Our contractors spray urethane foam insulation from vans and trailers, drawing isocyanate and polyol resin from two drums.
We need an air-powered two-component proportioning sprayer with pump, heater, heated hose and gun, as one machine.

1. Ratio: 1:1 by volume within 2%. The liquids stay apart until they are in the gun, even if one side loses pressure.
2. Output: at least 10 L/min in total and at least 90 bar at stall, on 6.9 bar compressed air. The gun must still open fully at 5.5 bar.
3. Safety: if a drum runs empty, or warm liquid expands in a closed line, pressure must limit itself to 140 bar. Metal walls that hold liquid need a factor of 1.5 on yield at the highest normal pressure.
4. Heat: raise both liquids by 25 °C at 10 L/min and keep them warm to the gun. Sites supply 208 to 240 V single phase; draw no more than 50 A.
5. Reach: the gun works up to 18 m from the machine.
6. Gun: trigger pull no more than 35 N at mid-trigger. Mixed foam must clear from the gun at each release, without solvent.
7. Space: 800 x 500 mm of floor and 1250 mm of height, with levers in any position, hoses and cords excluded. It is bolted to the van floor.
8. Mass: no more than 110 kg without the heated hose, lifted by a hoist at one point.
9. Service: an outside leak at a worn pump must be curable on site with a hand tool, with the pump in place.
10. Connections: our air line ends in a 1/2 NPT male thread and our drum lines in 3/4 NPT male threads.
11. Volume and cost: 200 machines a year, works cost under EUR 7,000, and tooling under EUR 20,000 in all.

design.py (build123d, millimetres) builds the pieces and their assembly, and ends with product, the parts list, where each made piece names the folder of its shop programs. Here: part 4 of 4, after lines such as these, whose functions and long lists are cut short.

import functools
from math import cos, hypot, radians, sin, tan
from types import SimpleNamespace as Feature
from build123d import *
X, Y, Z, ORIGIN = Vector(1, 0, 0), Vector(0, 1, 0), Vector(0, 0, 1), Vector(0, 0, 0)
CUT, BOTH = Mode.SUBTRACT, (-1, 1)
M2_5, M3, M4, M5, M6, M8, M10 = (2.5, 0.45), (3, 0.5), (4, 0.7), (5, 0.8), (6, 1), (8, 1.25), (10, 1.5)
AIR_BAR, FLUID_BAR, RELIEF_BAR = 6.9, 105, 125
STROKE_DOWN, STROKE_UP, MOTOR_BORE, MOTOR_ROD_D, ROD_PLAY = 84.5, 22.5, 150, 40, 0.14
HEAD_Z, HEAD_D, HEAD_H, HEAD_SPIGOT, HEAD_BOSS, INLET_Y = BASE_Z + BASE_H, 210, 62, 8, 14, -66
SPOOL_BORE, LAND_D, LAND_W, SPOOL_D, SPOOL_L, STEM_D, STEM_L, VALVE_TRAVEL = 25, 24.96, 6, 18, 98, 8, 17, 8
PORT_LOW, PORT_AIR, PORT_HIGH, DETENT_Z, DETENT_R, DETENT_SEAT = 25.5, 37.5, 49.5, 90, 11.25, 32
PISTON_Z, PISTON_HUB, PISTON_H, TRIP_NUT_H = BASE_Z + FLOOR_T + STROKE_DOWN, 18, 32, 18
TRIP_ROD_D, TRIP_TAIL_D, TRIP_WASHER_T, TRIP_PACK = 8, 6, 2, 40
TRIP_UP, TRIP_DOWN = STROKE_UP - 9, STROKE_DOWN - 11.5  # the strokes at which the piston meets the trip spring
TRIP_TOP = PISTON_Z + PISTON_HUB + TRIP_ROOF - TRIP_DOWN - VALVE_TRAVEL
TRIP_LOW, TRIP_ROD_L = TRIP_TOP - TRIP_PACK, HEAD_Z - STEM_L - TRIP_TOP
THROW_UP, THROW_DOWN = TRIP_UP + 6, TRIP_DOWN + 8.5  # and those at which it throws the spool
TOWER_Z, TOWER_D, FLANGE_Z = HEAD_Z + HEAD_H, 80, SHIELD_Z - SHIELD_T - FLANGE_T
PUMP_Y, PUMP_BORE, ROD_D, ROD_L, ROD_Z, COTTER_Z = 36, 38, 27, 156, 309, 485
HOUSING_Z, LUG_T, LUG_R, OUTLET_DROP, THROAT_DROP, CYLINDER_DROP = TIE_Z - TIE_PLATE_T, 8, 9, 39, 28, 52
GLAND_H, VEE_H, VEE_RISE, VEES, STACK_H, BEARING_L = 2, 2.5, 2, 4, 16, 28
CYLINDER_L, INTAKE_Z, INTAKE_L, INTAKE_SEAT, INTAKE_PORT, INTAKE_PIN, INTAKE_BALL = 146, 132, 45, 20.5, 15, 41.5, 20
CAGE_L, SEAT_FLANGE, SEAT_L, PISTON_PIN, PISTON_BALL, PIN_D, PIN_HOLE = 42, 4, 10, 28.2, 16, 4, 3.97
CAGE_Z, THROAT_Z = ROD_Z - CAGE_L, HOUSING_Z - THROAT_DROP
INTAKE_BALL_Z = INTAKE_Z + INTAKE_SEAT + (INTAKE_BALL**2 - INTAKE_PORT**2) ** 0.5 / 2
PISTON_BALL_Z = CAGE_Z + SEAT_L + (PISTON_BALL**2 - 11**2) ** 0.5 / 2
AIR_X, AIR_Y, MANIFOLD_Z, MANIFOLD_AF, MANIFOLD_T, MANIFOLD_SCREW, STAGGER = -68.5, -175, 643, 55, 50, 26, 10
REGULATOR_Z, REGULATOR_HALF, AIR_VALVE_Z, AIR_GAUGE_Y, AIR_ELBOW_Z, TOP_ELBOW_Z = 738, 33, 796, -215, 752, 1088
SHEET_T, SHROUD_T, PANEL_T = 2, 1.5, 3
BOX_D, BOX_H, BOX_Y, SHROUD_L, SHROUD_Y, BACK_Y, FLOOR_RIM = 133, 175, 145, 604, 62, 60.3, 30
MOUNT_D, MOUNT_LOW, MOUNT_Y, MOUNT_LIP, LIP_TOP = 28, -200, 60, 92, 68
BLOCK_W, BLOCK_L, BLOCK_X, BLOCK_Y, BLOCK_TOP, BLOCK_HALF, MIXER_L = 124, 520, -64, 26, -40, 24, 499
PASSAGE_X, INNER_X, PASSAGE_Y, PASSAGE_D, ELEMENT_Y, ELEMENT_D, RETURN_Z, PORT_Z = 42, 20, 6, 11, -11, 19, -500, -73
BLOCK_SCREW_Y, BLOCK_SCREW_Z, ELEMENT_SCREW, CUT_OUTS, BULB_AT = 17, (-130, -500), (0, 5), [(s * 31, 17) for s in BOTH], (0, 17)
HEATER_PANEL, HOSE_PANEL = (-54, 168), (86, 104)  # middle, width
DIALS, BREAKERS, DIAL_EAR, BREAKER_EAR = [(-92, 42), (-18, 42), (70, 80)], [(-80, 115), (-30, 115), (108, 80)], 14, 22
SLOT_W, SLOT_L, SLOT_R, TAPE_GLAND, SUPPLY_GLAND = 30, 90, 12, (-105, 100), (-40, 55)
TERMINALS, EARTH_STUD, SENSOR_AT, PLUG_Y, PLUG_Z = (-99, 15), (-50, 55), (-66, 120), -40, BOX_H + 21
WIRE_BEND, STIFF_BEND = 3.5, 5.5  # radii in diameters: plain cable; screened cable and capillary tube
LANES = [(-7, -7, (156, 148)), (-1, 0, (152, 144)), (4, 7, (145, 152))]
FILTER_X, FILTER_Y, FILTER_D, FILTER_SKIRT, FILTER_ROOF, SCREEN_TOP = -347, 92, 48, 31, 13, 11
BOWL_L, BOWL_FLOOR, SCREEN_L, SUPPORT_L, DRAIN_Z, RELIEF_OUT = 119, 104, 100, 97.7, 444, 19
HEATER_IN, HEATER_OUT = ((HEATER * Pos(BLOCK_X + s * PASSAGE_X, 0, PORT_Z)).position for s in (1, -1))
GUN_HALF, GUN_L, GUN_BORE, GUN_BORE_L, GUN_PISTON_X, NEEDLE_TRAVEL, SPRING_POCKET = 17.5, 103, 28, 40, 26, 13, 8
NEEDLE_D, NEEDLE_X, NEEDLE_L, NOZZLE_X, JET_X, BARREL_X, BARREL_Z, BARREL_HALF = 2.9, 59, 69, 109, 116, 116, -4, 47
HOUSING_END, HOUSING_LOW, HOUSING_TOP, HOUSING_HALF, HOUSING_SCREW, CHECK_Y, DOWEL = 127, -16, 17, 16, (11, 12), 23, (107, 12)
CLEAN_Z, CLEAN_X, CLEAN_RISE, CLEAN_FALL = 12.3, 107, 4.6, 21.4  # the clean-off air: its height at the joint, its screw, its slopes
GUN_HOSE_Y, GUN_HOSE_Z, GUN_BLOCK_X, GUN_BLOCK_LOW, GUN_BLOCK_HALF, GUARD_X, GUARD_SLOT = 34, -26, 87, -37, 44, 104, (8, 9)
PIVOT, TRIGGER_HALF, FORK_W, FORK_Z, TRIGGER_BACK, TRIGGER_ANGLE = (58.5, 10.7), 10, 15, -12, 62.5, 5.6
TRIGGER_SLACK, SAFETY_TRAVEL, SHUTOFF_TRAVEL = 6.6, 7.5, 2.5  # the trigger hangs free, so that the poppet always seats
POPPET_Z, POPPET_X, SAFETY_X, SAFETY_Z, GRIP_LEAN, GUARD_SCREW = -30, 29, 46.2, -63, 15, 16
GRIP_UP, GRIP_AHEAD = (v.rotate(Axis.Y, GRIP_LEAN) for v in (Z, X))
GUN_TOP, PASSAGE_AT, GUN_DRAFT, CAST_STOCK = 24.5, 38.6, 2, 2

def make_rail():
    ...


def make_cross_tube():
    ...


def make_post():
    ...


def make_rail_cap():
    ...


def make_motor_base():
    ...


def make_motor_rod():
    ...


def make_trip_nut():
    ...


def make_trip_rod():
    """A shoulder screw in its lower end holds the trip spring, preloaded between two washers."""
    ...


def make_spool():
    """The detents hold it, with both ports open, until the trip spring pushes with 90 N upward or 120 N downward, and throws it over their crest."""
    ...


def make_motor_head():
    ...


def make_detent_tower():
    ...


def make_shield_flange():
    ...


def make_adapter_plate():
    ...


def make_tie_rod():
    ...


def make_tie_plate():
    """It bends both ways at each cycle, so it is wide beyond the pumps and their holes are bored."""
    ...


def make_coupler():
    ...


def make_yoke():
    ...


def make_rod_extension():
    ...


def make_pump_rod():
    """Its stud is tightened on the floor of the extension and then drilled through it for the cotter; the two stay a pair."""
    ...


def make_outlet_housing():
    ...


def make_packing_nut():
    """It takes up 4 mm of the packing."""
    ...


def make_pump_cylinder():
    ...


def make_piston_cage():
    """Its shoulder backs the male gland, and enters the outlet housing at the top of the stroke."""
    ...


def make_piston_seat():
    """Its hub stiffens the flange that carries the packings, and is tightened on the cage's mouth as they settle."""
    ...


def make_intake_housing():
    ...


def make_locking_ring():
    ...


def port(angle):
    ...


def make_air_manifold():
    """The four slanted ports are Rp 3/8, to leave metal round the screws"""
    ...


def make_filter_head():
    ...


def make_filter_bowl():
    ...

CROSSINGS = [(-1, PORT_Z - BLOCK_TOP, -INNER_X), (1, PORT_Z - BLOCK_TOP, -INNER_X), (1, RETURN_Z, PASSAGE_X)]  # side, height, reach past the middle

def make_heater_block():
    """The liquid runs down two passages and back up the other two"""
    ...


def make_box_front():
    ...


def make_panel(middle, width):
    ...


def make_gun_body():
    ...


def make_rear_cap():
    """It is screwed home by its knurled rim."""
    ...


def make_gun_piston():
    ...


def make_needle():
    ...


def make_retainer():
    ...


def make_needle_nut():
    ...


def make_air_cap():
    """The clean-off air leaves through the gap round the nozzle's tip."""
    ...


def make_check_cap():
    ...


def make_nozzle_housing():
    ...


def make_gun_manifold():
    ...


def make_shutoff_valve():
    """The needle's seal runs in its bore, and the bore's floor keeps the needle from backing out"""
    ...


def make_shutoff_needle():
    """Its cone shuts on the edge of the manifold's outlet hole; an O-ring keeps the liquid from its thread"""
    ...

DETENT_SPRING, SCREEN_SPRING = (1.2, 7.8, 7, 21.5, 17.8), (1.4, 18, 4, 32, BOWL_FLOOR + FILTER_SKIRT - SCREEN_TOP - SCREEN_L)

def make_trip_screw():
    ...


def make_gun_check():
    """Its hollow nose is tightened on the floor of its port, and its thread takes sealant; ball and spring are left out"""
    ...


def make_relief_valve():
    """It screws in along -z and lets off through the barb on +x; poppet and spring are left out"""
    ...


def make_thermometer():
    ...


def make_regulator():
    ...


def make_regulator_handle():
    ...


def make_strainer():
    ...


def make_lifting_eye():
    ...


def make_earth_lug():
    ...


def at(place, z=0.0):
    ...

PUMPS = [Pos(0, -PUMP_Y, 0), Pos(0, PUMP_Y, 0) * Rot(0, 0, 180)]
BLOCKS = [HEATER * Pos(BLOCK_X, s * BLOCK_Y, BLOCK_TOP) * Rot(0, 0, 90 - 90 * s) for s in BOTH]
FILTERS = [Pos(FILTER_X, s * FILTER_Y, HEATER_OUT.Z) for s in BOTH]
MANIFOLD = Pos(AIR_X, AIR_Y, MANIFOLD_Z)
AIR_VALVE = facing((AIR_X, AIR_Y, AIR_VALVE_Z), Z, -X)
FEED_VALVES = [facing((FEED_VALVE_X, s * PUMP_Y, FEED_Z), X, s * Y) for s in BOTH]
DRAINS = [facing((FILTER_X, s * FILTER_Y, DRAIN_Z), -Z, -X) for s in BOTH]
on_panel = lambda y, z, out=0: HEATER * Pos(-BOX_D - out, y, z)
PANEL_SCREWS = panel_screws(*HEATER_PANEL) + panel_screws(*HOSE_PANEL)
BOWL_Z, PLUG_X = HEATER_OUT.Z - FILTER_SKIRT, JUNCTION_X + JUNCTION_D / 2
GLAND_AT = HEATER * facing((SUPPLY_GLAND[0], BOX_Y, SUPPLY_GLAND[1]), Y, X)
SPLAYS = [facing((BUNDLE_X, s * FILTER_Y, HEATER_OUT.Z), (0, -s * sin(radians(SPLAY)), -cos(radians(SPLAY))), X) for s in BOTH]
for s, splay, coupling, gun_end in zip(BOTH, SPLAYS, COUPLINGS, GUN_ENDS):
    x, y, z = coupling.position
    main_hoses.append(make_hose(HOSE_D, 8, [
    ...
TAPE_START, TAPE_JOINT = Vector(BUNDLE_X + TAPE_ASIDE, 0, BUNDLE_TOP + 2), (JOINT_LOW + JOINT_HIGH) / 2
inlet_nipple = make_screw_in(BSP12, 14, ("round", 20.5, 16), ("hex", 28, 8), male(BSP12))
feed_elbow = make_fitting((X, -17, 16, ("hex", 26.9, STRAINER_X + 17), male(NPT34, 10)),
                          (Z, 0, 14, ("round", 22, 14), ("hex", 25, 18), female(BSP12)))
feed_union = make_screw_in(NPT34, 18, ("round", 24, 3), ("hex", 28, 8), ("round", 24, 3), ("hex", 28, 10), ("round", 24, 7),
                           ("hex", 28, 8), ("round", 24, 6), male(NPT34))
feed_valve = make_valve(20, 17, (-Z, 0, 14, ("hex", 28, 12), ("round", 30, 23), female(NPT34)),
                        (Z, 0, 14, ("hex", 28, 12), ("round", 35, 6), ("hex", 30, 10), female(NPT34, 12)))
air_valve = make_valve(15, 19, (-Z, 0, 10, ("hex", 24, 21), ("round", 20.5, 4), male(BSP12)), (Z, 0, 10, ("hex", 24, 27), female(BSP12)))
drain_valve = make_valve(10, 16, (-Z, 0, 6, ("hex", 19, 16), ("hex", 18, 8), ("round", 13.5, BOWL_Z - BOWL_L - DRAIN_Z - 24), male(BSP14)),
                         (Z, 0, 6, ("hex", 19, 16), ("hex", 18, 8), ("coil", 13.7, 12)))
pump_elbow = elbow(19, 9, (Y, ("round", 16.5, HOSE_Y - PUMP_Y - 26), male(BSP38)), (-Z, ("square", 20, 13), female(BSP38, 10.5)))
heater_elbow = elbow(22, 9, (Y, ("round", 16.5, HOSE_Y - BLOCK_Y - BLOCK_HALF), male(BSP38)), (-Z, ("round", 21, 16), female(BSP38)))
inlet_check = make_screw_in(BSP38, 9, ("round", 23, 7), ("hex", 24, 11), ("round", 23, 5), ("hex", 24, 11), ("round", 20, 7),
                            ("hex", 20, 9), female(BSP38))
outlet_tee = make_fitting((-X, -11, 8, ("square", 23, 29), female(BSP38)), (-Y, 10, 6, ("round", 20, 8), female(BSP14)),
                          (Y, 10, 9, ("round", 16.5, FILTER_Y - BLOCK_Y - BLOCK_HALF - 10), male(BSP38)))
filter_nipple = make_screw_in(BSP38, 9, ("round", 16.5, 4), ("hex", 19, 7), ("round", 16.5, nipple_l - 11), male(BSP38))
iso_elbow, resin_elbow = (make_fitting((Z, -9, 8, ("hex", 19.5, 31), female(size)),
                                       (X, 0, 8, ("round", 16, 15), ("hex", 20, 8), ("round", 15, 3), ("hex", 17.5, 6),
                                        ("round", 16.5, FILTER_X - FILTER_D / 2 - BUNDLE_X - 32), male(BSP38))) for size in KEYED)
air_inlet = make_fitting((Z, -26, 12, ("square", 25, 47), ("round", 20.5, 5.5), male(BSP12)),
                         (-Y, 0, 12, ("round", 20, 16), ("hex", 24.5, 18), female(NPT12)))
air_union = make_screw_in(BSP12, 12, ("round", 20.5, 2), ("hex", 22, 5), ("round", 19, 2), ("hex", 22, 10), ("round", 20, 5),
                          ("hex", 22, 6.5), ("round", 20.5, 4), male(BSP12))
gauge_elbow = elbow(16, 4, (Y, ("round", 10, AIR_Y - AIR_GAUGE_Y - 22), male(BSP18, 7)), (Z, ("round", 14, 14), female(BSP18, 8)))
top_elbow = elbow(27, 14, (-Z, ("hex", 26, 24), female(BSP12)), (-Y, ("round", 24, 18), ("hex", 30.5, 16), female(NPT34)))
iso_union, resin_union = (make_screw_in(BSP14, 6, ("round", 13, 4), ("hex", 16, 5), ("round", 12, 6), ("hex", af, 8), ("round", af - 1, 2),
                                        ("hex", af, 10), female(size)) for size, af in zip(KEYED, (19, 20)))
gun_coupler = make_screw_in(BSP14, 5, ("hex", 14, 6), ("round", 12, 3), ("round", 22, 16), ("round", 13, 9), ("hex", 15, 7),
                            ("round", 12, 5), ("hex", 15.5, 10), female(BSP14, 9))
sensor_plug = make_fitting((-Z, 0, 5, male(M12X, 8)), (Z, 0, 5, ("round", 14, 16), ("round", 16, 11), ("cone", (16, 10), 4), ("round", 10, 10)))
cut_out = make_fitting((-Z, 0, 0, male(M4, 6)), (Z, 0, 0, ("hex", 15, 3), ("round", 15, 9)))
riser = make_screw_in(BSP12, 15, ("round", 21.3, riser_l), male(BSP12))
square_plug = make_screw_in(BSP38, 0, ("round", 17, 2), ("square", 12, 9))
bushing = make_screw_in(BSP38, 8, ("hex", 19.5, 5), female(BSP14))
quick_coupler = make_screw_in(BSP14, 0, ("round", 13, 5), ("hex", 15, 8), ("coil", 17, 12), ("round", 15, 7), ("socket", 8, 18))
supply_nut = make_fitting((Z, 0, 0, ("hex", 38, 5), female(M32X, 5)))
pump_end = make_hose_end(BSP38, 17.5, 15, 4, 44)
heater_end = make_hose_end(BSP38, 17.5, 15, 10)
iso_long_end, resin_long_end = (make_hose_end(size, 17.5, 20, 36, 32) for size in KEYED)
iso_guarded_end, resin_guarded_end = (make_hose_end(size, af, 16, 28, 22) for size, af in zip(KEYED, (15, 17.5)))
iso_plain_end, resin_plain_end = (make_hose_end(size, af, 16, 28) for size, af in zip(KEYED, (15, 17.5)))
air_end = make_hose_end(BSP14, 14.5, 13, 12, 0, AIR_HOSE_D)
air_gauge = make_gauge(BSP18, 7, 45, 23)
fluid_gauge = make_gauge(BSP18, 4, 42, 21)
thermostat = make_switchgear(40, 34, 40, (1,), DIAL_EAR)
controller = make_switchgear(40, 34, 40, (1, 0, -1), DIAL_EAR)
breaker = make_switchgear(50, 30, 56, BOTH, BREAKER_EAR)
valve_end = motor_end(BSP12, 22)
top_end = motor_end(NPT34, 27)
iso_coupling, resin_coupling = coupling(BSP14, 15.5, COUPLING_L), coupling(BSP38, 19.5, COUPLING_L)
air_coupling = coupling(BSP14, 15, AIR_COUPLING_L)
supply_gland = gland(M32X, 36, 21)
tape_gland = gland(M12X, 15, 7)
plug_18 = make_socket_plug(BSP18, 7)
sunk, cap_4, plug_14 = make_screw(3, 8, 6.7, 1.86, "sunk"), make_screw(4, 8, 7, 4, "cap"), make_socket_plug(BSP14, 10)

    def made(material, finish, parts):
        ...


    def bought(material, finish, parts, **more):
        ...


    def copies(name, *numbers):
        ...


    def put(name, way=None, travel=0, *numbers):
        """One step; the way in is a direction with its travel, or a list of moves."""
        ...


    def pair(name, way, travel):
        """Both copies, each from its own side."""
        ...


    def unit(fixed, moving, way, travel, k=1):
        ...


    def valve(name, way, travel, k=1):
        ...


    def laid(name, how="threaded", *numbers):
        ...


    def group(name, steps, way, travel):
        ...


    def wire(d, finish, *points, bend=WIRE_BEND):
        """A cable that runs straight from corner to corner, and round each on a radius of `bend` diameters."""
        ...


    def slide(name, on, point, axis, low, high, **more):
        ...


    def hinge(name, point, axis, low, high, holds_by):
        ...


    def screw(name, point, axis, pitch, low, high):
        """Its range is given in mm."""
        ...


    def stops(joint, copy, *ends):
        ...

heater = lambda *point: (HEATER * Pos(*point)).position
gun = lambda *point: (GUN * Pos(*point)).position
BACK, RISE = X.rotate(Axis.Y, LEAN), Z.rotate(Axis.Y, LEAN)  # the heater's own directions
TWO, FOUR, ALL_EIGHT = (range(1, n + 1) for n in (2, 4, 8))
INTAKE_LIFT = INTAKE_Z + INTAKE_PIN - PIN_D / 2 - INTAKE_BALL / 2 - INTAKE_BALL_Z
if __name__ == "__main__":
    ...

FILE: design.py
    PISTON_LIFT = CAGE_Z + PISTON_PIN - PIN_D / 2 - PISTON_BALL / 2 - PISTON_BALL_Z
    CONTROLS = [["Dial knob-1", "Thermostat-1"], ["Dial knob-2", "Thermostat-2"], ["Controller knob-1", "Hose controller-1"]]
    POPPET_TRAVEL = (PIVOT[1] - POPPET_Z) * tan(radians(TRIGGER_ANGLE))

    def packing_steps(k, way):
        """Stack k, its lips first."""
        return [put("Male gland", way, 50, k), *(put("V-packing", way, 50, VEES * (k - 1) + n) for n in FOUR), put("Female gland", way, 50, k)]

    def pump_steps(k):
        return [
            put("Outlet housing", -Z, 70, k), put("Pump screw", -Z, 25, *range(3 * k - 2, 3 * k + 1)), *packing_steps(k, Z),
            *group(f"wet cup {k}", [put("Packing nut", None, 0, k), put("Sleeve bearing", -Z, 32, k)], Z, 28),
            *group(f"plunger {k}", [put("Piston cage", None, 0, k), put("Piston pin", Y, 35, k), put("Piston ball", -Z, 30, k),
                                    *packing_steps(k + 2, -Z), put("Piston seat", -Z, 15, k), put("Pump rod", Z, 15, k)], -Z, 215),
            put("Rod extension", Z, 32, k), put("Cotter pin", -X, 35, k), put("Cylinder seal", -Z, 60, k), put("Pump cylinder", -Z, 55, k),
            *group(f"intake {k}", [put("Intake housing", None, 0, k), put("Intake ball", Z, 35, k), put("Intake pin", Y, 42, k),
                                   put("Intake seal", Z, 18, k)], -Z, 22),
            put("Locking ring", -Z, 45, k), put("Inlet nipple", -Z, 16, k)]

    def feed_steps(k, s):
        return [
            *group(f"feed {k}", [put("Feed elbow", None, 0, k), put("Strainer", X, 15, k), put("Feed union", X, 15, k), valve("Feed", X, 15, k)], -Z, 13.5),
            put("Pump elbow", s * Y, 12, k)]

    def filter_steps(k, s):
        liquid = ("ISO", "Resin")[k - 1]
        return [
            put("Heater elbow", s * Y, 12, k), put("Inlet check valve", -Z, 12, k), put("Heater hose end", -Z, 12, k), put("Pump hose end", -Z, 12, k),
            put("Outlet tee", s * Y, 50, k), put("Thermometer", s * Y, 26, k), put("Filter nipple", -X, 12, k), put("Filter head", -X, 12, k),
            put("Fluid gauge", Z, 12, k), put("Relief valve", Y, 12, k), put("Relief tube", -Z, 20, k),
            put(f"{liquid} outlet elbow", -X, 12), put(f"{liquid} long hose end", at(SPLAYS[k - 1], 1) - at(SPLAYS[k - 1]), 12),
            *group(f"bowl {k}", [put("Filter bowl", None, 0, k), put("Bowl seal", Z, 8, k), put("Screen spring", Z, 125, k), put("Filter screen", Z, 105, k),
                                 put("Screen support", Z, 105, k), valve("Drain", -Z, 12, k)], -Z, 20)]

    def shutoff_steps(k):
        return group(f"shutoff {k}", [put("Shutoff needle", None, 0, k), put("Shutoff stem seal", Z, 12, k), put("Shutoff valve", -Z, 14, k)], -Z, 14)

    def block_steps(k):
        return group(f"block {k}", [
            put("Heater block", None, 0, k), put("Block plug", -RISE, 12, *(8 * k - 4 + n for n in FOUR)),
            put("Mixer insert", RISE, BLOCK_L, *(4 * k - 4 + n for n in FOUR)), put("Block plug", RISE, 12, *(8 * k - 8 + n for n in FOUR)),
            *(put("Crossing plug", BACK * BOTH[k - 1] * s, 10, 3 * k - 2 + n) for n, (s, _, _) in enumerate(CROSSINGS)),
            put("Thermal cut-out", RISE, 10, 2 * k - 1, 2 * k)], -BACK, 140)

    # Wiring: a 3 x 10 mm2 cord for 45 A; then breaker, thermostat, cut-out, element, second cut-out and back in 4 mm2
    # The cord and the sensor's 4.6 m cable are drawn short, and the sensor's and tape's cables as one line each
    tab = lambda place, deep, side, row: heater(deep + 5 - BOX_D, place[0] + 8 * side, place[1] + 12 * row)
    pole = lambda side: heater(TERMINALS[0] + 14, TERMINALS[1] + 10 * side, BOX_H + 16)
    from_pole = lambda side, x, aside, low: [pole(side), *(heater(BLOCK_X + x, TERMINALS[1] + 10 * side + aside, z) for z in (BOX_H + 16, low))]
    jumper = lambda a, b: [a, a + BACK * 16, b + BACK * 26, b]
    cord_end, earth = at(GLAND_AT, -10), heater(EARTH_STUD[0], EARTH_STUD[1] - 5, BOX_H + 7.2)
    to_gland = lambda z: [heater(*TAPE_GLAND, z), heater(*TAPE_GLAND, 12)]
    sensor_y, sensor_z = BOX_Y + 16, SENSOR_AT[1] + 32
    cables = [
        wire(21, "black rubber", cord_end, at(GLAND_AT, 105), heater(-50, 250, -540), Vector(-260, 380, 11)),
        *(wire(5, colour, *from_pole(s, 8, 0, 160), *(heater(-22, y, 64 + 7 * s) for y in (TERMINALS[1] + 10 * s, 110)), cord_end)
          for s, colour in zip(BOTH, ("black plastic", "red plastic"))),
        wire(5, "green plastic", cord_end, *(heater(-22, y, 43) for y in (110, -14)), *(heater(BLOCK_X + 8, -14, z) for z in (160, BOX_H + 31)),
             earth + RISE * 24 - Y * 26, earth),
        wire(8, "black rubber", *(heater(x, PLUG_Y, z) for x, z in ((PLUG_X + 41, PLUG_Z), (27, PLUG_Z), (48, 175), (48, 145), (9, 104))),
             heater(9, 10, 104), heater(28, MOUNT_Y, 124), heater(6, 110, 100), heater(6, sensor_y, 91), heater(4, sensor_y, sensor_z),
             heater(SENSOR_AT[0] + 35, sensor_y, sensor_z)),
        wire(6, "black rubber", *to_gland(-52)[::-1], Vector(-250, 148, 632), Vector(-280, 188, 621), Vector(-386, 178, 620),
             Vector(-387, 60, 565), TAPE_START + Z * 32, TAPE_START, bend=STIFF_BEND)]
    # Earth leads to the panels, the heater blocks and the heat tape's shield
    stud, below = heater(*EARTH_STUD, BOX_H - SHEET_T - 3.5), lambda x, y, z: heater(EARTH_STUD[0] + x, EARTH_STUD[1] + y, z)
    for s, tip, b in zip(BOTH, (PANEL_SCREWS[3], PANEL_SCREWS[5]), BLOCKS):
        cables += [wire(4, "green plastic", stud, below(-8, 4 * s, 152), at(on_panel(*tip, -25)), at(on_panel(*tip, -5))),
                   wire(4, "green plastic", stud, below(10 - 4 * s, -8, 130), *(heater(BLOCK_X + 8, s * 16, z) for z in (10, -9)),
                        at(b * Pos(*ELEMENT_SCREW), 5.5))]
    cables.append(wire(4, "green plastic", stud, below(0, 0, 29), *to_gland(29)))
    for k, (switch, knob, (across, aside, turns)) in enumerate(zip(BREAKERS, DIALS, LANES)):
        line, load = ([tab(switch, 50, s, row) for s in BOTH] for row in (1, -1))
        stat = [tab(knob, 40, s, 1) for s in BOTH]
        cables += [wire(4, "black plastic", *from_pole(s, across, aside, z), end + BACK * 19, end) for s, z, end in zip(BOTH, turns, line)]
        cables.append(wire(4, "black plastic", *jumper(load[0], stat[0])))
        if k < 2:
            bulb = BLOCKS[k] * Pos(*BULB_AT)
            for s, (x, y), start, colour in zip(BOTH, CUT_OUTS, (stat[1], load[1]), ("black silicone", "red silicone")):
                feed, link = (at(BLOCKS[k] * Pos(x, y + post), 12) for post in (4, -4))
                pin = at(BLOCKS[k] * Pos(s * 5, ELEMENT_Y), 16)
                cables += [wire(4, colour, start, start + BACK * 20, *(at(BLOCKS[k] * Pos(s * 7, 10), z) for z in (60, 21)), feed),
                           wire(4, colour, link, (link + pin) / 2 + RISE * 14, pin)]
            cables.append(wire(1.5, "copper", tab(knob, 35, 0, -1), tab(knob, 64, 0, -1), *(at(bulb * Pos(0, -5), z) for z in (52, 28)),
                               at(bulb, 10), at(bulb, -48), bend=STIFF_BEND))  # no lead: the thermostat's capillary tube
        else:  # the controller takes both poles, feeds the tape and reads the sensor
            cables.append(wire(4, "red plastic", *jumper(load[1], stat[1])))
            for s in BOTH:
                out, sense = tab(knob, 40, s, -1), tab(knob, 40, s, 0)
                cables += [wire(3, "black plastic", out, out + BACK * 14, out + BACK * 14 - RISE * (32 - 2 * s), *to_gland(36 + 2 * s)),
                           wire(1.5, "white plastic", heater(PLUG_X - 8, PLUG_Y + 4 * s, PLUG_Z),
                                *(heater(BLOCK_X + 6, -34 + 2 * s, z) for z in (PLUG_Z, 122 - 2 * s)),
                                sense + BACK * (10 + 2 * s) - Y * 30, sense + BACK * (10 + 2 * s), sense)]

    STEEL, TURNING_STEEL, STAINLESS, ALUMINIUM = "mild steel S235", "free-cutting steel 11SMnPb30", "stainless steel 303", "aluminium 6061-T6"
    BLUE, GREY, ZINC = "#1f4f96 paint", "#d3d6d8 paint", "zinc steel"
    product = {
        "name": "Air-powered two-component urethane foam sprayer",
        "yearly": 200,
        "pieces": {
            **made(STEEL, BLUE, {"Rail": make_rail(), "Cross tube": make_cross_tube(), "Rail cap": make_rail_cap(), "Post": make_post(),
                                 "Post sleeve": None, "Shelf web": None, "Gusset": None, "Shelf top": None, "Heater foot": None, "Heater leg": None}),
            **made(STEEL, ZINC, {"Adapter plate": make_adapter_plate(), "Tie plate": make_tie_plate(), "Shield flange": make_shield_flange(),
                                 "Upper spacer": None, "Lower spacer": None, "Bevel washer": None, "Trigger guard": None}),
            **made("steel DC01", GREY, {"Heater mount": None, "Heater back": None, "Heater top": None, "Heater floor": None, "Shroud": None,
                                        "Box chassis": None, "Box front": make_box_front(), "Junction box": None, "Junction cover": None}),
            **made("aluminium 5052-H32", "#30343a anodised aluminium", {"Heater panel": make_panel(*HEATER_PANEL), "Hose panel": make_panel(*HOSE_PANEL)}),
            **made("aluminium 1050-H14", BLUE, {"Shield": None}),
            **made("aluminium A356", "aluminium", {"Motor base": make_motor_base(), "Gun body": make_gun_body()}),
            **made("ductile iron", ZINC, {"Yoke": make_yoke()}),
            **made("phosphor bronze", "bronze", {"Rod bush": None}),
            **made("steel C45", "chrome", {"Motor rod": make_motor_rod()}),
            **made("steel C45", ZINC, {"Tie rod": make_tie_rod(), "Trip rod": make_trip_rod(), "Coupler": make_coupler()}),
            **made(TURNING_STEEL, ZINC, {"Trip nut": make_trip_nut(), "Trip washer": None, "Rod extension": make_rod_extension(), "Eye collar": None,
                                         "Filter head": make_filter_head(), "Filter bowl": make_filter_bowl(), "Check cap": make_check_cap(),
                                         "Retainer": make_retainer(), "Safety": None}),
            **made(ALUMINIUM, "aluminium", {"Air piston": None, "Motor head": make_motor_head(), "Detent tower": make_detent_tower(),
                                            "Air manifold": make_air_manifold(), "Rear cap": make_rear_cap(), "Air cap": make_air_cap(),
                                            "Nozzle housing": make_nozzle_housing(), "Gun manifold": make_gun_manifold(), "Trigger": None}),
            **made("aluminium 6063-T6", "aluminium", {"Heater block": make_heater_block()}),
            **made(STAINLESS, "stainless steel", {
                "Outlet housing": make_outlet_housing(), "Packing nut": make_packing_nut(), "Male gland": None,
                "Piston cage": make_piston_cage(), "Piston seat": make_piston_seat(), "Intake housing": make_intake_housing(),
                "Locking ring": make_locking_ring(), "Needle nut": make_needle_nut(), "Trigger pivot": None,
                "Shutoff valve": make_shutoff_valve(), "Shutoff needle": make_shutoff_needle()}),
            **made(STAINLESS, "chrome", {"Pump rod": make_pump_rod()}),
            **made("stainless steel 316", "stainless steel", {"Pump cylinder": make_pump_cylinder()}),
            **made("stainless steel 420", "stainless steel", {"Needle": make_needle(), "Spool": make_spool()}),
            **made("brass C360", "brass", {"Gun piston": make_gun_piston(), "Poppet": None}),
            **made("PTFE", "white plastic", {"Sleeve bearing": None, "Needle packing": None, "Nozzle": None}),
            **made("HDPE", "white plastic", {"Screen support": None}),
            **made("spring steel", "steel", {"Detent spring": None, "Trip spring": None, "Needle spring": None}),
            **made("stainless steel 304", "stainless steel", {"Poppet spring": None, "Screen spring": None}),
            **{name: {"bought": size} for size, names in {
                "ISO4017 M12x70": ["Foot bolt"], "ISO4017 M10x45": ["Lower mount bolt"], "ISO4017 M10x40": ["Base screw", "Motor bolt", "Upper mount bolt"],
                "ISO4017 M8x20": ["Pump screw"], "ISO4017 M6x65": ["Manifold screw"], "ISO4017 M6x10": ["Shield screw"], "ISO4017 M5x16": ["Earth stud"],
                "ISO4762 M10x80": ["Head screw"], "ISO4762 M6x12": ["Block screw"], "ISO4762 M5x20": ["Gun manifold screw"],
                "ISO4762 M4x12": ["Housing screw"], "ISO4762 M4x8": ["Element screw", "Guard screw"], "ISO10642 M4x8": ["Dial screw"],
                "ISO10642 M3x8": ["Panel screw", "Breaker screw"], "ISO4026 M10x8": ["Detent screw"], "ISO4026 M5x5": ["Passage screw"],
                "TAPPING 4.2x9.5": ["Shroud screw", "Sensor screw"], "TAPPING 4.2x13": ["Terminal screw"], "TAPPING 3.5x9.5": ["Cover screw"],
                "ISO7040 M14": ["Extension nut"], "ISO7040 M12": ["Foot nut", "Tie nut"], "ISO7040 M10": ["Motor nut", "Mount nut"],
                "ISO7040 M6": ["Manifold nut"], "ISO4032 M5": ["Earth nut"], "ISO4035 M12x1.5": ["Gland nut"],
                "DIN6799 3.2": ["Pivot clip"], "ORING 40x3": ["Rod seal"], "ORING 141x5": ["Air piston seal"], "ORING 20.5x2": ["Hub seal"],
                "ORING 144x3": ["Head seal"], "ORING 8x1.5": ["Stem seal"], "ORING 12.5x1.5": ["Passage seal"],
                "ORING 23x2.5": ["Gun piston seal"], "ORING 5.5x1.5": ["Gun rod seal"], "ORING 5x1": ["Clean-off seal"], "ORING 6x1": ["Safety friction ring"],
                "ISO4026 M3x6": ["Clean-off screw"], "ISO2338 2x10": ["Nozzle key"], "ISO2338 2x14": ["Safety pin"], "ISO2338 3x8": ["Manifold dowel"],
            }.items() for name in names},
            **bought("rubber FKM", "black rubber", {  # wetted by the chemicals
                "Cylinder seal": ("ORING 39x1.5", None), "Intake seal": ("ORING 33x2.5", None), "Bowl seal": ("ORING 32x2", None),
                "Manifold seal": ("ORING 6x1.5", None), "Check cap seal": ("ORING 12.5x1.6", None), "Shutoff seal": ("ORING 8x1", None),
                "Shutoff stem seal": ("ORING 3.5x1", None)}),
            **bought("stainless steel 316", "stainless steel", {
                "Piston pin": ("ISO2338 4x26", None), "Intake pin": ("ISO2338 4x36", None),
                "Inlet nipple": ("stainless hex nipple R1/2", inlet_nipple), "Pump elbow": ("stainless street elbow R3/8, 210 bar", pump_elbow)}),
            **bought("stainless steel 420", "stainless steel", {"Detent ball": ("BALL 8", None), "Piston ball": ("BALL 16", None), "Intake ball": ("BALL 20", None)}),

            **bought("steel", ZINC, {
                "Motor plug": ("socket pipe plug R1/4", plug_14), "Block plug": ("socket pipe plug R1/4", plug_14),
                "Crossing plug": ("socket pipe plug R1/8", plug_18),
                "Manifold plug": ("square-head pipe plug R3/8", square_plug), "Riser pipe": ("long pipe nipple R1/2", riser),
                "Trip screw": ("shoulder screw ISO 7379, 6 x 40, M5", make_trip_screw()),
                "Lifting eye": ("lifting eye bolt M16", make_lifting_eye()), "Motor elbow": ("swivel elbow Rp1/2 x 3/4 NPSM", top_elbow),
                "Feed elbow": ("90 degree swivel union Rp1/2 x 3/4 NPT", feed_elbow),
                "Feed union": ("straight swivel union with nipple 3/4 NPT", feed_union),
                "Bushing": ("hex bushing R3/8 x Rp1/4", bushing), "Air inlet": ("90 degree swivel union R1/2 x 1/2 NPT", air_inlet),
                "Air union": ("swivel union with nipple R1/2", air_union), "Gauge elbow": ("street elbow R1/8", gauge_elbow),
                "Heater elbow": ("long street elbow R3/8, 210 bar", heater_elbow),
                "Outlet tee": ("street tee R3/8 x Rp3/8 x Rp1/4, 210 bar", outlet_tee), "Filter nipple": ("hex nipple R3/8, 210 bar", filter_nipple),
                "ISO outlet elbow": ("90 degree swivel union R3/8 x Rp1/4, 210 bar", iso_elbow),
                "Resin outlet elbow": ("90 degree swivel union R3/8, 210 bar", resin_elbow),
                "ISO coupling": ("swivel coupling Rp1/4, 210 bar", iso_coupling), "Resin coupling": ("swivel coupling Rp3/8, 210 bar", resin_coupling),
                "Air coupling": ("hex coupling Rp1/4", air_coupling), "ISO gun union": ("swivel union R1/4, 210 bar", iso_union),
                "Resin gun union": ("swivel union R1/4 x Rp3/8, 210 bar", resin_union),
                "Pump hose end": ("crimp hose end R3/8 with guard", pump_end), "Heater hose end": ("swivel crimp hose end R3/8", heater_end),
                "ISO long hose end": ("long crimp hose end R1/4 with guard", iso_long_end),
                "Resin long hose end": ("long crimp hose end R3/8 with guard", resin_long_end),
                "ISO guarded hose end": ("crimp hose end R1/4 with guard", iso_guarded_end),
                "Resin guarded hose end": ("crimp hose end R3/8 with short guard", resin_guarded_end),
                "ISO plain hose end": ("crimp hose end R1/4", iso_plain_end), "Resin plain hose end": ("crimp hose end R3/8", resin_plain_end),
                "Air hose end": ("small crimp hose end R1/4", air_end)}),
            **bought("brass", "brass", {
                "Strainer": ("Y-strainer 3/4 NPT, 20 mesh", make_strainer()), "Feed valve": ("ball valve 3/4 NPT", feed_valve),
                "Air valve": ("bleed-type ball valve R1/2", air_valve), "Quick coupler": ("self-sealing quick air coupler R1/4", quick_coupler),
                "Gun air coupler": ("quick air coupler with plug R1/4", gun_coupler), "Earth lug": ("earthing post M5", make_earth_lug()),
                "Valve hose end": ("barbed hose end R1/2", valve_end), "Motor hose end": ("barbed hose end 3/4 NPT", top_end),
                "Poppet plug": ("brass socket pipe plug R1/8", plug_18)}),
            **bought("steel", "#c0281e plastic", {"Feed lever": ("ball valve 3/4 NPT", None), "Air lever": ("bleed-type ball valve R1/2", None)}),
            **bought("stainless steel 304", "stainless steel", {
                "Air gauge": ("pressure gauge 0-11 bar, R1/8", air_gauge), "Fluid gauge": ("pressure gauge 0-210 bar, R1/8", fluid_gauge),
                "Thermometer": ("dial thermometer 0-120 C, R1/4", make_thermometer()), "Filter screen": ("filter screen 18 x 100, 60 mesh", None),
                "Gun check valve": ("screw-in check valve M12 x 0.75, 210 bar", make_gun_check()),
                "Mixer insert": ("crossed-bar static mixer insert 10.7 x 499", None),
                "Heating element": ("flanged split-sheath cartridge heater 19 x 500, 240 V 5000 W", None),
                "Thermal cut-out": ("stud-mount thermal cut-out 110 C, 240 V 25 A", cut_out),
                "Inlet check valve": ("in-line check valve R3/8, 210 bar", inlet_check),
                "Relief valve": (f"angle relief valve R1/4, set to {RELIEF_BAR} bar, 8 L/min", make_relief_valve()),
                "Drain valve": ("ball valve R1/4, 210 bar", drain_valve), "Drain lever": ("ball valve R1/4, 210 bar", None)}),
            **bought("stainless steel 304", "stainless steel", {"Cotter pin": ("split cotter pin 3.2 x 32", None)}, set=True),
            **bought("zinc", "#8d9196 paint", {"Regulator": ("air regulator Rp1/2, 0-7 bar, T-handle", make_regulator()),
                                               "Regulator handle": ("air regulator Rp1/2, 0-7 bar, T-handle", make_regulator_handle())}),
            **bought("copper", "copper", {"Copper gasket": ("copper sealing washer 20 x 30 x 1", None), "Earth terminal": ("ring terminal M5, 10 mm2", None)}),
            **bought("PTFE", "white plastic", {"V-packing": ("PTFE V-ring 27 x 38", None), "Female gland": ("V-ring female adapter 27 x 38", None)}),
            **bought("PTFE", "brown plastic", {"Guide band": ("piston guide tape 5.4 x 1.5", None)}, flexible=True),
            **bought("rubber FKM", "black rubber", {"Relief tube": ("drain tube 12 x 8", None)}, flexible=True),
            **bought("PA6 V0", "black plastic", {
                "Thermostat": ("capillary thermostat 20-80 C, 240 V 25 A, with knob", thermostat),
                "Dial knob": ("capillary thermostat 20-80 C, 240 V 25 A, with knob", None),
                "Hose controller": ("electronic heat controller 240 V 10 A, with sensor input and knob", controller),
                "Controller knob": ("electronic heat controller 240 V 10 A, with sensor input and knob", None),
                "Breaker": ("two-pole rocker circuit breaker 240 V 30 A", breaker),
                "Ground-fault breaker": ("two-pole ground-fault circuit breaker 240 V 10 A", breaker),
                "Terminal block": ("two-pole shrouded terminal block 600 V 85 A", None), "Supply gland": ("cable gland M32", supply_gland),
                "Supply gland nut": ("gland locknut M32", supply_nut), "Tape gland": ("cable gland M12", tape_gland),
                "Sensor plug": ("panel connector M12 with cable plug", sensor_plug), "Ambient sensor": ("ambient temperature sensor in its clamp", None)}),
            **bought("rubber EPDM", "black rubber", {"Grommet": ("oblong rubber grommet 30 x 90", None),
                                                     "Edge trim": ("clip-on edge trim for 3 mm sheet, 50 long", None)}),
            **bought("rubber NBR", "black rubber", {name: (sold_as, None) for sold_as, names in {
                "push-on air hose 1/2 in, 20 bar": ["Motor hose"], "air hose 1/4 in, 20 bar": ["Main air hose", "Whip air hose"],
                "braided fluid hose with PTFE liner, 210 bar": ["Pump hose", "Main ISO hose", "Main resin hose", "Whip ISO hose", "Whip resin hose"],
            }.items() for name in names}, flexible=True),
            # The watts are those of the full 15.2 and 4.6 m, of which a part is drawn
            **bought("silicone", "#c96a1e rubber", {"Main heat tape": ("shielded heating cable 240 V 620 W with 80 C thermal cut-out and three-pin plug", None),
                                                    "Whip heat tape": ("shielded heating cable 240 V 190 W with three-pin plug", None)}, flexible=True),
            **bought("foam", "#5a5e63 foam", {
                "Main insulation": ("slit foam pipe insulation 45 x 29", None), "Whip insulation": ("slit foam pipe insulation 45 x 29, short", None),
                "Lower joint sleeve": ("slit foam sleeve, lower", None), "Upper joint sleeve": ("slit foam sleeve, upper", None)}, flexible=True),
            **bought("PVC", "#9a9ea3 plastic", {"End band": ("band of PVC tape 19 mm", None), "Sleeve band": ("band of duct tape", None)}, flexible=True),
        },
        "bodies": {
            "frame": ["Rail-1"],
            "stroke": [*(f"{name}-1" for name in ("Motor rod", "Air piston", "Air piston seal", "Guide band", "Hub seal", "Trip nut", "Coupler", "Copper gasket", "Yoke")),
                       *(c for name in ("Rod extension", "Extension nut", "Cotter pin", "Pump rod", "Piston cage", "Piston seat", "Piston pin") for c in copies(name, 1, 2)),
                       *copies("Male gland", 3, 4), *copies("Female gland", 3, 4), *copies("V-packing", *range(2 * VEES + 1, 4 * VEES + 1))],
            "spool": ["Spool-1", "Trip rod-1", "Trip screw-1"],
            **{f"{name.lower()} {k}": [f"{name}-{k}"] for name in ("Trip washer", "Detent ball", "Intake ball", "Piston ball", "Feed lever", "Drain lever") for k in TWO},
            **{f"shutoff needle {k}": [f"Shutoff needle-{k}", f"Shutoff stem seal-{k}"] for k in TWO},
            **{f"dial {k}": [pair[0]] for k, pair in enumerate(CONTROLS, 1)},
            "air lever": ["Air lever-1"], "regulator": ["Regulator handle-1"], "trigger": ["Trigger-1"], "poppet": ["Poppet-1"],
            "safety": ["Safety-1", "Safety friction ring-1"], "clean-off": ["Clean-off screw-1"],
            "needle": ["Gun piston-1", "Gun piston seal-1", "Gun rod seal-1", "Needle-1"],
        },
        "joins": [
            # Pipe threads take sealant; the other threads of motor, drive and pumps, if they have no locknut, locking compound
            # MIG fillet welds on the stand, stitch welds on the heater's cabinet
            *([f"Rail-{k}", other, "weld"] for k in TWO for other in ("Cross tube-1", "Cross tube-2", f"Post-{k}", f"Rail cap-{k}", f"Rail cap-{k + 2}")),
            *([f"Post-{k}", other, "weld"] for k in TWO for other in ("Shelf web-1", "Shelf top-1", f"Post sleeve-{k}")),
            *([f"Gusset-{k}", other, "weld"] for k in TWO for other in ("Shelf web-1", "Shelf top-1")),
            *([f"{a}-1", f"{b}-1", "weld"] for a, b in (
                ("Shelf web", "Shelf top"), ("Heater foot", "Heater leg"), ("Heater mount", "Heater back"), ("Heater mount", "Box chassis"),
                ("Heater top", "Box chassis"), ("Heater back", "Heater floor"), ("Box chassis", "Box front"))),
            ["Rod bush-1", "Motor base-1", "press"], ["Pivot clip-1", "Trigger pivot-1", "snap"], ["Edge trim-1", "Heater mount-1", "clamp"],
            *([f"{a}-{k}", f"{b}-{k}", "press"] for k in TWO for a, b in (("Piston pin", "Piston cage"), ("Intake pin", "Intake housing"))),
            *([pin, "Nozzle housing-1", "press"] for pin in ("Nozzle key-1", *copies("Manifold dowel", *TWO))), ["Safety pin-1", "Gun body-1", "press"],
            *([f"Relief tube-{k}", f"Relief valve-{k}", "press"] for k in TWO),  # they end over the pails, beside the drains
            *(["Motor hose-1", end, "press"] for end in ("Valve hose end-1", "Motor hose end-1")),  # pushed over the barbs
            *([f"{hose}-1", end, "crimp"] for hose, ends in {
                "Main ISO hose": ("ISO long hose end-1", "ISO plain hose end-1"),
                "Main resin hose": ("Resin long hose end-1", "Resin guarded hose end-1"),
                "Whip ISO hose": ("ISO guarded hose end-1", "ISO long hose end-2"),
                "Whip resin hose": ("Resin plain hose end-1", "Resin long hose end-2"), "Main air hose": copies("Air hose end", 1, 2),
                "Whip air hose": copies("Air hose end", 3, 4)}.items() for end in ends),
            *([f"End band-{k}", f"{part} {other}-1", "tie"] for k, part in zip(TWO, ("Main", "Whip")) for other in ("insulation", "heat tape", "air hose")),
            *([f"Sleeve band-{k}", f"{other}-1", "tie"] for k, part, side in zip(TWO, ("Main", "Whip"), ("Lower", "Upper"))
              for other in (f"{part} insulation", f"{side} joint sleeve")),
            *([f"Pump hose-{k}", f"{end}-{k}", "crimp"] for k in TWO for end in ("Pump hose end", "Heater hose end")),
        ],
        "joints": [
            slide("stroke", "frame", (0, 0, PISTON_Z), Z, -STROKE_DOWN, STROKE_UP, holds_by=["Air piston seal-1", "Motor base-1"]),
            slide("spool", "frame", (0, 0, HEAD_Z), Z, 0, VALVE_TRAVEL, holds_by=["Detent ball-1", "Spool-1"]),
            slide("trip washer 1", "spool", (0, 0, TRIP_TOP), -Z, 0, STROKE_DOWN - TRIP_DOWN + 0.5),
            slide("trip washer 2", "spool", (0, 0, TRIP_LOW), Z, 0, STROKE_UP - TRIP_UP + 0.5),
            *(slide(f"detent ball {k}", "frame", (s * DETENT_R, 0, HEAD_Z + DETENT_Z), s * X, 0, 2) for k, s in zip(TWO, BOTH)),
            *(slide(f"intake ball {k}", "frame", at(p, INTAKE_BALL_Z), Z, 0, INTAKE_LIFT, holds_by="load") for k, p in zip(TWO, PUMPS)),
            *(slide(f"piston ball {k}", "stroke", at(p, PISTON_BALL_Z), Z, 0, PISTON_LIFT, holds_by="load") for k, p in zip(TWO, PUMPS)),
            *(hinge(f"feed lever {k}", at(v), Y, 0, 90, [f"Feed lever-{k}", f"Feed valve-{k}"]) for k, v in zip(TWO, FEED_VALVES)),
            *(hinge(f"drain lever {k}", at(d), s * X, 0, 90, [f"Drain lever-{k}", f"Drain valve-{k}"]) for k, s, d in zip(TWO, BOTH, DRAINS)),
            hinge("air lever", at(AIR_VALVE), X, 0, 90, ["Air lever-1", "Air valve-1"]),
            *(hinge(f"dial {k}", at(on_panel(*d)), BACK, 0, 270, CONTROLS[k - 1]) for k, d in enumerate(DIALS, 1)),
            hinge("trigger", gun(PIVOT[0], 0, PIVOT[1]), Y, -TRIGGER_SLACK, TRIGGER_ANGLE, "hand"),
            slide("poppet", "frame", gun(POPPET_X, 0, POPPET_Z), -X, 0, POPPET_TRAVEL + 0.5),
            slide("needle", "frame", gun(GUN_PISTON_X, 0, 0), -X, 0, NEEDLE_TRAVEL, holds_by="load"),
            {"name": "safety", "type": "turn-slide", "on": "frame", "moves": "safety", "at": gun(SAFETY_X, 0, SAFETY_Z), "axis": X,
             "range": {"slide": [0, SAFETY_TRAVEL], "turn": [0, 360]}, "after": {"trigger": -1, "safety.slide": SAFETY_TRAVEL},
             "holds_by": ["Safety friction ring-1", "Gun body-1"]},
            screw("clean-off", gun(CLEAN_X, 0, HOUSING_TOP), Z, M3[1], -1, 1),  # a nylon patch on its thread keeps it set
            *(screw(f"shutoff needle {k}", gun(BARREL_X, s * GUN_HOSE_Y, GUN_BLOCK_LOW), Z, M4[1], 0, SHUTOFF_TRAVEL) for k, s in zip(TWO, BOTH)),
            screw("regulator", (AIR_X, AIR_Y, REGULATOR_Z), X, M10[1], -6, 6),
        ],
        "stops": [
            *stops("stroke", "Air piston-1", (-STROKE_DOWN, "Motor base-1")), *stops("stroke", "Trip nut-1", (STROKE_UP, "Motor head-1")),
            *stops("spool", "Spool-1", (0, "Motor head-1"), (VALVE_TRAVEL, "Detent tower-1")),
            *(s for k in TWO for s in stops(f"intake ball {k}", f"Intake ball-{k}", (0, f"Intake housing-{k}"), (INTAKE_LIFT, f"Intake pin-{k}"))),
            *(s for k in TWO for s in stops(f"piston ball {k}", f"Piston ball-{k}", (0, f"Piston seat-{k}"), (PISTON_LIFT, f"Piston pin-{k}"))),
            *stops("trigger", "Trigger-1", (-TRIGGER_SLACK, "Trigger guard-1"), (TRIGGER_ANGLE, "Gun body-1")),
            *stops("trip washer 1", "Trip washer-1", (0, "Trip rod-1")), *stops("trip washer 2", "Trip washer-2", (0, "Trip screw-1")),
            *stops("safety.slide", "Safety-1", (0, "Gun body-1"), (SAFETY_TRAVEL, "Safety pin-1")), *stops("poppet", "Poppet-1", (0, "Gun body-1")),
            *(s for k in TWO for s in stops(f"shutoff needle {k}", f"Shutoff needle-{k}", (0, f"Shutoff valve-{k}"),
                                                (360 * SHUTOFF_TRAVEL / M4[1], "Gun manifold-1"))),
            *stops("needle", "Gun piston-1", (0, "Gun body-1"), (NEEDLE_TRAVEL, "Rear cap-1")),
        ],
        "followers": [
            # At each end of its stroke the piston loads the trip spring through one of the washers
            *({"joint": f"trip washer {k}", "between": [f"Trip washer-{k}", other], "toward": -1} for k, other in zip(TWO, ("Trip nut-1", "Motor rod-1"))),
            *({"joint": f"detent ball {k}", "between": [f"Detent ball-{k}", "Spool-1"], "toward": -1} for k in TWO),
            {"joint": "poppet", "between": ["Poppet-1", "Trigger-1"], "toward": -1},
        ],
        "springs": [
            *({"copy": f"Detent spring-{k}", "from": ["frame", (s * DETENT_SEAT, 0, HEAD_Z + DETENT_Z)],
               "to": [f"detent ball {k}", (s * (DETENT_SEAT - DETENT_SPRING[-1]), 0, HEAD_Z + DETENT_Z)]} for k, s in zip(TWO, BOTH)),
            *({"copy": f"Screen spring-{k}", "from": ["frame", at(f, -FILTER_SKIRT - BOWL_FLOOR)], "to": ["frame", at(f, -SCREEN_TOP - SCREEN_L)]}
              for k, f in zip(TWO, FILTERS)),
            {"copy": "Trip spring-1", "from": ["trip washer 2", (0, 0, TRIP_LOW + TRIP_WASHER_T)], "to": ["trip washer 1", (0, 0, TRIP_TOP - TRIP_WASHER_T)]},
            {"copy": "Needle spring-1", "from": ["frame", gun(-19, 0, 0)], "to": ["needle", gun(GUN_PISTON_X + SPRING_POCKET, 0, 0)]},
            {"copy": "Poppet spring-1", "from": ["frame", gun(7, 0, POPPET_Z)], "to": ["poppet", gun(POPPET_X, 0, POPPET_Z)]},
        ],

        "cables": cables,
        "order": [
            put("Rail"), put("Cross tube", Y, 20, *TWO), put("Rail", Y, 20, 2), put("Rail cap", -X, 20, 1, 2), put("Rail cap", X, 20, 3, 4),
            put("Post", Z, 20, *TWO), put("Post sleeve", X, 55, *TWO), put("Shelf web", X, 20), put("Gusset", X, 20, *TWO), put("Shelf top", Z, 30),
            *group("foot", [put("Heater foot"), put("Heater leg", RISE, 20)], -X, 70), put("Foot bolt", -X, 75, *TWO), put("Foot nut", X, 20, *TWO),
            *group("motor", [
                put("Motor base"), put("Rod bush", -Z, 30), put("Rod seal", -Z, 20), put("Motor plug", Y, 14, 5),
                *group("piston", [put("Motor rod"), put("Hub seal", Z, 25), put("Air piston", Z, 35), put("Air piston seal", Z, 18), laid("Guide band", "wound"),
                                  *group("trip", [put("Trip screw"), put("Trip washer", Z, 52, 2), put("Trip spring", Z, 50), put("Trip washer", Z, 14),
                                                  put("Trip rod", Z, 12)], Z, 130), put("Trip nut", Z, 45)], Z, 250),
                put("Passage seal", Z, 10, *TWO),
                # The trip rod is drawn up and screwed into the spool before the head is lowered
                *group("head", [put("Motor head"), put("Head seal", -Z, 10), put("Stem seal", -Z, 10), put("Motor plug", -Y, 12, 1, 3),
                                put("Motor plug", Y, 12, 2), put("Motor plug", X, 12, 4), put("Spool", Z, 95)], Z, 20),
                put("Head screw", Z, 85, *ALL_EIGHT), put("Detent tower", Z, 45),
                *(put(name, s * X, 40, k) for name in ("Detent ball", "Detent spring", "Detent screw") for k, s in zip(TWO, BOTH)),
                put("Riser pipe", Z, 16), put("Shield flange", Z, 35), put("Shield", Z, 235), put("Eye collar", Z, 15), put("Lifting eye", Z, 45),
                put("Shield screw", Z, 15, *ALL_EIGHT), put("Earth lug", Z, 12), put("Motor elbow", Z, 16), put("Motor hose end", -Y, 12),
                put("Adapter plate", -Z, 70), put("Base screw", -Z, 45, *FOUR), put("Coupler", -Z, 25), put("Copper gasket", -Z, 28),
                put("Yoke", -Z, 28), put("Tie rod", -Z, 18, *FOUR)], Z, 345),
            put("Motor bolt", Z, 45, *FOUR), put("Motor nut", -Z, 280, *FOUR),
            *group("pumps", [put("Tie plate"), *pump_steps(1), *pump_steps(2)], -Z, 35), put("Tie nut", -Z, 22, *FOUR),
            *(put("Extension nut", [Z * 24, s * Y * 55, X * 250], 0, k) for k, s in zip(TWO, BOTH)), *feed_steps(1, -1), *feed_steps(2, 1),
            *group("heater", [
                put("Heater mount"), put("Heater back", -BACK, 20), put("Heater floor", -RISE, 20),
                *group("box", [put("Box chassis"), put("Heater top", -RISE, 20), put("Box front", -BACK, 140)], -BACK, 140),
                put("Junction box", RISE, 20), put("Grommet", RISE, 10, *TWO), put("Edge trim", BACK, 10),
                *block_steps(1), *block_steps(2), put("Block screw", BACK, 16, *FOUR),
                put("Heating element", RISE, 760, *TWO), put("Element screw", RISE, 270, *TWO),
                put("Terminal block", RISE, 45), put("Terminal screw", RISE, 20, *TWO), put("Earth stud", [-RISE * 45, -BACK * 130]),
                put("Earth nut", RISE, 15), put("Earth terminal", RISE, 15), put("Earth nut", RISE, 15, 2),
                put("Supply gland", Y, 12), put("Supply gland nut", [-Y * 10, -Y * 40 + RISE * 30, -BACK * 130]), put("Tape gland", -RISE, 12), put("Gland nut", [RISE * 25, -BACK * 80]),
                put("Sensor plug", BACK, 12), put("Gland nut", -BACK, 10, 2), put("Ambient sensor", Y, 10), put("Sensor screw", Y, 12),
                *group("heater controls", [put("Heater panel"), put("Thermostat", BACK, 10, *TWO), put("Dial screw", -BACK, 12, *FOUR), put("Dial knob", -BACK, 22, *TWO),
                                           put("Breaker", BACK, 10, *TWO), put("Breaker screw", -BACK, 12, *FOUR)], -BACK, 65),
                *group("hose controls", [put("Hose panel"), put("Hose controller", BACK, 10), put("Dial screw", -BACK, 12, 5, 6), put("Controller knob", -BACK, 22),
                                         put("Ground-fault breaker", BACK, 10), put("Breaker screw", -BACK, 12, 5, 6)], -BACK, 65),
                put("Panel screw", -BACK, 12, *ALL_EIGHT), put("Junction cover", RISE, 45), put("Cover screw", -Y, 12, 1, 2), put("Cover screw", Y, 12, 3, 4),
                put("Shroud", -BACK, 140), put("Shroud screw", -Y, 12, *FOUR), put("Shroud screw", Y, 12, 5, 6, 7, 8),
                put("Upper mount bolt", -BACK, 45, *TWO), put("Lower mount bolt", -BACK, 50, *TWO),
                put("Upper spacer", BACK, 40, *TWO), put("Lower spacer", BACK, 45, *TWO)], -BACK, 110),
            *(put(name, [BACK * 25, -Z * 260], 0, k) for k in FOUR[::-1] for name in ("Bevel washer", "Mount nut")),
            *filter_steps(1, -1), *filter_steps(2, 1),
            *group("air controls", [
                put("Air manifold"), put("Manifold plug", port(30), 12), put("Manifold plug", port(330), 12, 2), put("Bushing", port(150), 12),
                put("Bushing", port(210), 12, 2), put("Quick coupler", port(150), 12), put("Air hose end", port(210), 12), put("Air inlet", -Z, 16),
                put("Air union", Z, 16), unit("Regulator", "Regulator handle", Z, 16), valve("Air", Z, 16), put("Valve hose end", Z, 16),
                put("Gauge elbow", -Y, 10), put("Air gauge", Z, 10)], -Y, 30),
            put("Manifold screw", -Y, 70, *TWO), put("Manifold nut", Y, 16, *TWO),
            # Each hose gets its ends first and is then joined at its swivels; here it is laid between ends that are in place
            laid("Motor hose"), laid("Pump hose", "threaded", *TWO),
            laid("Main ISO hose"), laid("Main resin hose"), laid("Main air hose"), laid("Main heat tape"), laid("Main insulation", "opened"),
            put("ISO plain hose end", Z, 30), put("Resin guarded hose end", Z, 50), put("Air hose end", Z, 15, 2),
            put("ISO coupling", Z, 12), put("Resin coupling", Z, 12), put("Air coupling", Z, 12),
            put("ISO guarded hose end", Z, 12), put("Resin plain hose end", Z, 12), put("Air hose end", Z, 12, 3),
            laid("Whip ISO hose"), laid("Whip resin hose"),
            *group("gun", [
                put("Gun body"), put("Passage screw", Z, 8), *group("safety", [put("Safety"), put("Safety friction ring", -X, 5)], X, 18),
                put("Safety pin", Y, 25), put("Trigger", [X * 12, -Z * 45]), put("Trigger pivot", -Y, 25), put("Pivot clip", -Z, 8),
                put("Poppet", -X, 65), put("Poppet spring", -X, 35), put("Poppet plug", -X, 10), put("Gun air coupler", -GRIP_UP, 12),
                *group("gun piston", [put("Gun piston"), put("Gun piston seal", -X, 10), put("Gun rod seal", X, 16)], -X, 70),
                put("Needle spring", -X, 38), put("Rear cap", -X, 25), put("Needle", X, 50), put("Air hose end", -GRIP_UP, 12, 4),
                *group("gun head", [put("Nozzle housing"), put("Nozzle key", -Z, 14), put("Manifold dowel", -Z, 8, *TWO), put("Clean-off screw", Z, 8),
                                    put("Clean-off seal", -X, 5), put("Nozzle", -X, 30), put("Needle packing", -X, 12), put("Retainer", -X, 10),
                                    put("Needle nut", -X, 25), put("Air cap", X, 10), *pair("Gun check valve", Y, 38),
                                    *pair("Check cap seal", Y, 6), *pair("Check cap", Y, 10)], X, 60),
                put("Housing screw", X, 25, *TWO), put("Trigger guard", -Z, 14), put("Guard screw", -GRIP_UP, 12),
                *group("gun manifold", [put("Gun manifold"), put("Shutoff seal", -Z, 5, *TWO),
                                        *shutoff_steps(1), *shutoff_steps(2), put("Manifold seal", Z, 8, *TWO),
                                        put("ISO gun union", -X, 12), put("Resin gun union", -X, 12),
                                        put("ISO long hose end", -X, 12, 2), put("Resin long hose end", -X, 12, 2)], [-Z * 4, X * 170], 0),
                put("Gun manifold screw", -Z, 25)], X, 70),
            laid("Whip air hose"), laid("Whip heat tape"), laid("Whip insulation", "opened"), laid("Lower joint sleeve", "opened"), laid("Upper joint sleeve", "opened"),
            laid("End band", "wound", *TWO), laid("Sleeve band", "wound", *TWO),
        ],
        "show": [
            {"move": {"drain lever 1": 90, "drain lever 2": 90, "feed lever 1": 90, "feed lever 2": 90, "dial 1": 150, "dial 2": 150, "dial 3": 150}, "seconds": 0.8},
            {"move": {"trigger": TRIGGER_ANGLE, "needle": NEEDLE_TRAVEL, "intake ball 1": INTAKE_LIFT, "intake ball 2": INTAKE_LIFT}, "seconds": 0.4},
            *(step for end, lifted in ((THROW_UP, 1), (-THROW_DOWN, 0)) for step in (
                {"move": {"stroke": end}, "seconds": 2 - 1.4 * lifted, "steady": True},
                {"move": {"spool": lifted * VALVE_TRAVEL}, "seconds": 0.2},
                {"move": {**{f"piston ball {k}": lifted * PISTON_LIFT for k in TWO}, **{f"intake ball {k}": (1 - lifted) * INTAKE_LIFT for k in TWO}}, "seconds": 0.1})),
            {"move": {"stroke": 0}, "seconds": 1},
            {"move": {"trigger": 0, "needle": 0, "intake ball 1": 0, "intake ball 2": 0}, "seconds": 0.4},
        ],
        "stands": False, "mounted": ["Rail-1", "Rail-2"],
        "spec": {
            "grams": 96000, "volts": 240, "watts": 10800, "hot": {f"Heating element-{k}": 300 for k in TWO},  # the sheath; its block is held to 80
            "mates": [["Air inlet-1", "1/2 NPT"], *([f"Feed valve-{k}", "3/4 NPT"] for k in TWO)],
            "loads": [*({"in": f"{name}-1", "bar": FLUID_BAR} for name in ("Pump cylinder", "Outlet housing", "Heater block", "Filter head", "Filter bowl",
                                                                           "Gun manifold", "Nozzle housing")),
                      *({"in": f"{name}-1", "bar": AIR_BAR} for name in ("Motor base", "Motor head", "Air manifold", "Gun body")),
                      {"joint": "trigger", "newtons": 40}],
            "work": [{"drive": "trigger", "by": "finger", "out": "poppet", "travel": 4}],
            "flows": [  # liquid and air each run unbroken from inlet to outlet, and are given here in sections
                *({"of": "polyol resin", "bar": FLUID_BAR, **leg} for leg in (  # the isocyanate side is the same
                    {"in": (0, PUMP_Y, INTAKE_Z - 10), "out": (0, PUMP_Y + 22, HOUSING_Z - OUTLET_DROP),
                     "open": {"intake ball 2": INTAKE_LIFT, "piston ball 2": PISTON_LIFT}, "shut": {"intake ball 2": 0}},
                    {"in": HEATER_IN + 60 * Y, "out": (FILTER_X - FILTER_D / 2, FILTER_Y, HEATER_OUT.Z), "open": {"drain lever 2": 90}},
                    {"in": gun(GUN_BLOCK_X - 5, GUN_HOSE_Y, GUN_HOSE_Z), "out": gun(HOUSING_END - 2, 0, 0),
                     "open": {"needle": NEEDLE_TRAVEL}, "shut": {"needle": 0}})),
                {"of": "air", "bar": AIR_BAR, "in": at(MANIFOLD, -30), "out": at(AIR_VALVE, 20), "open": {"air lever": 0}, "shut": {"air lever": 90}},
                {"of": "air", "bar": AIR_BAR, "in": (0, INLET_Y, TOWER_Z - 10), "out": (0, MOTOR_BORE / 3, PISTON_Z - 20),
                 "open": {"spool": 0}, "shut": {"spool": VALVE_TRAVEL}},
                {"of": "air", "bar": AIR_BAR, "in": gun(PASSAGE_AT, 0, -20), "out": gun(HOUSING_END + 3, 0, 0), "open": {"clean-off": 720}}],
        },
    }
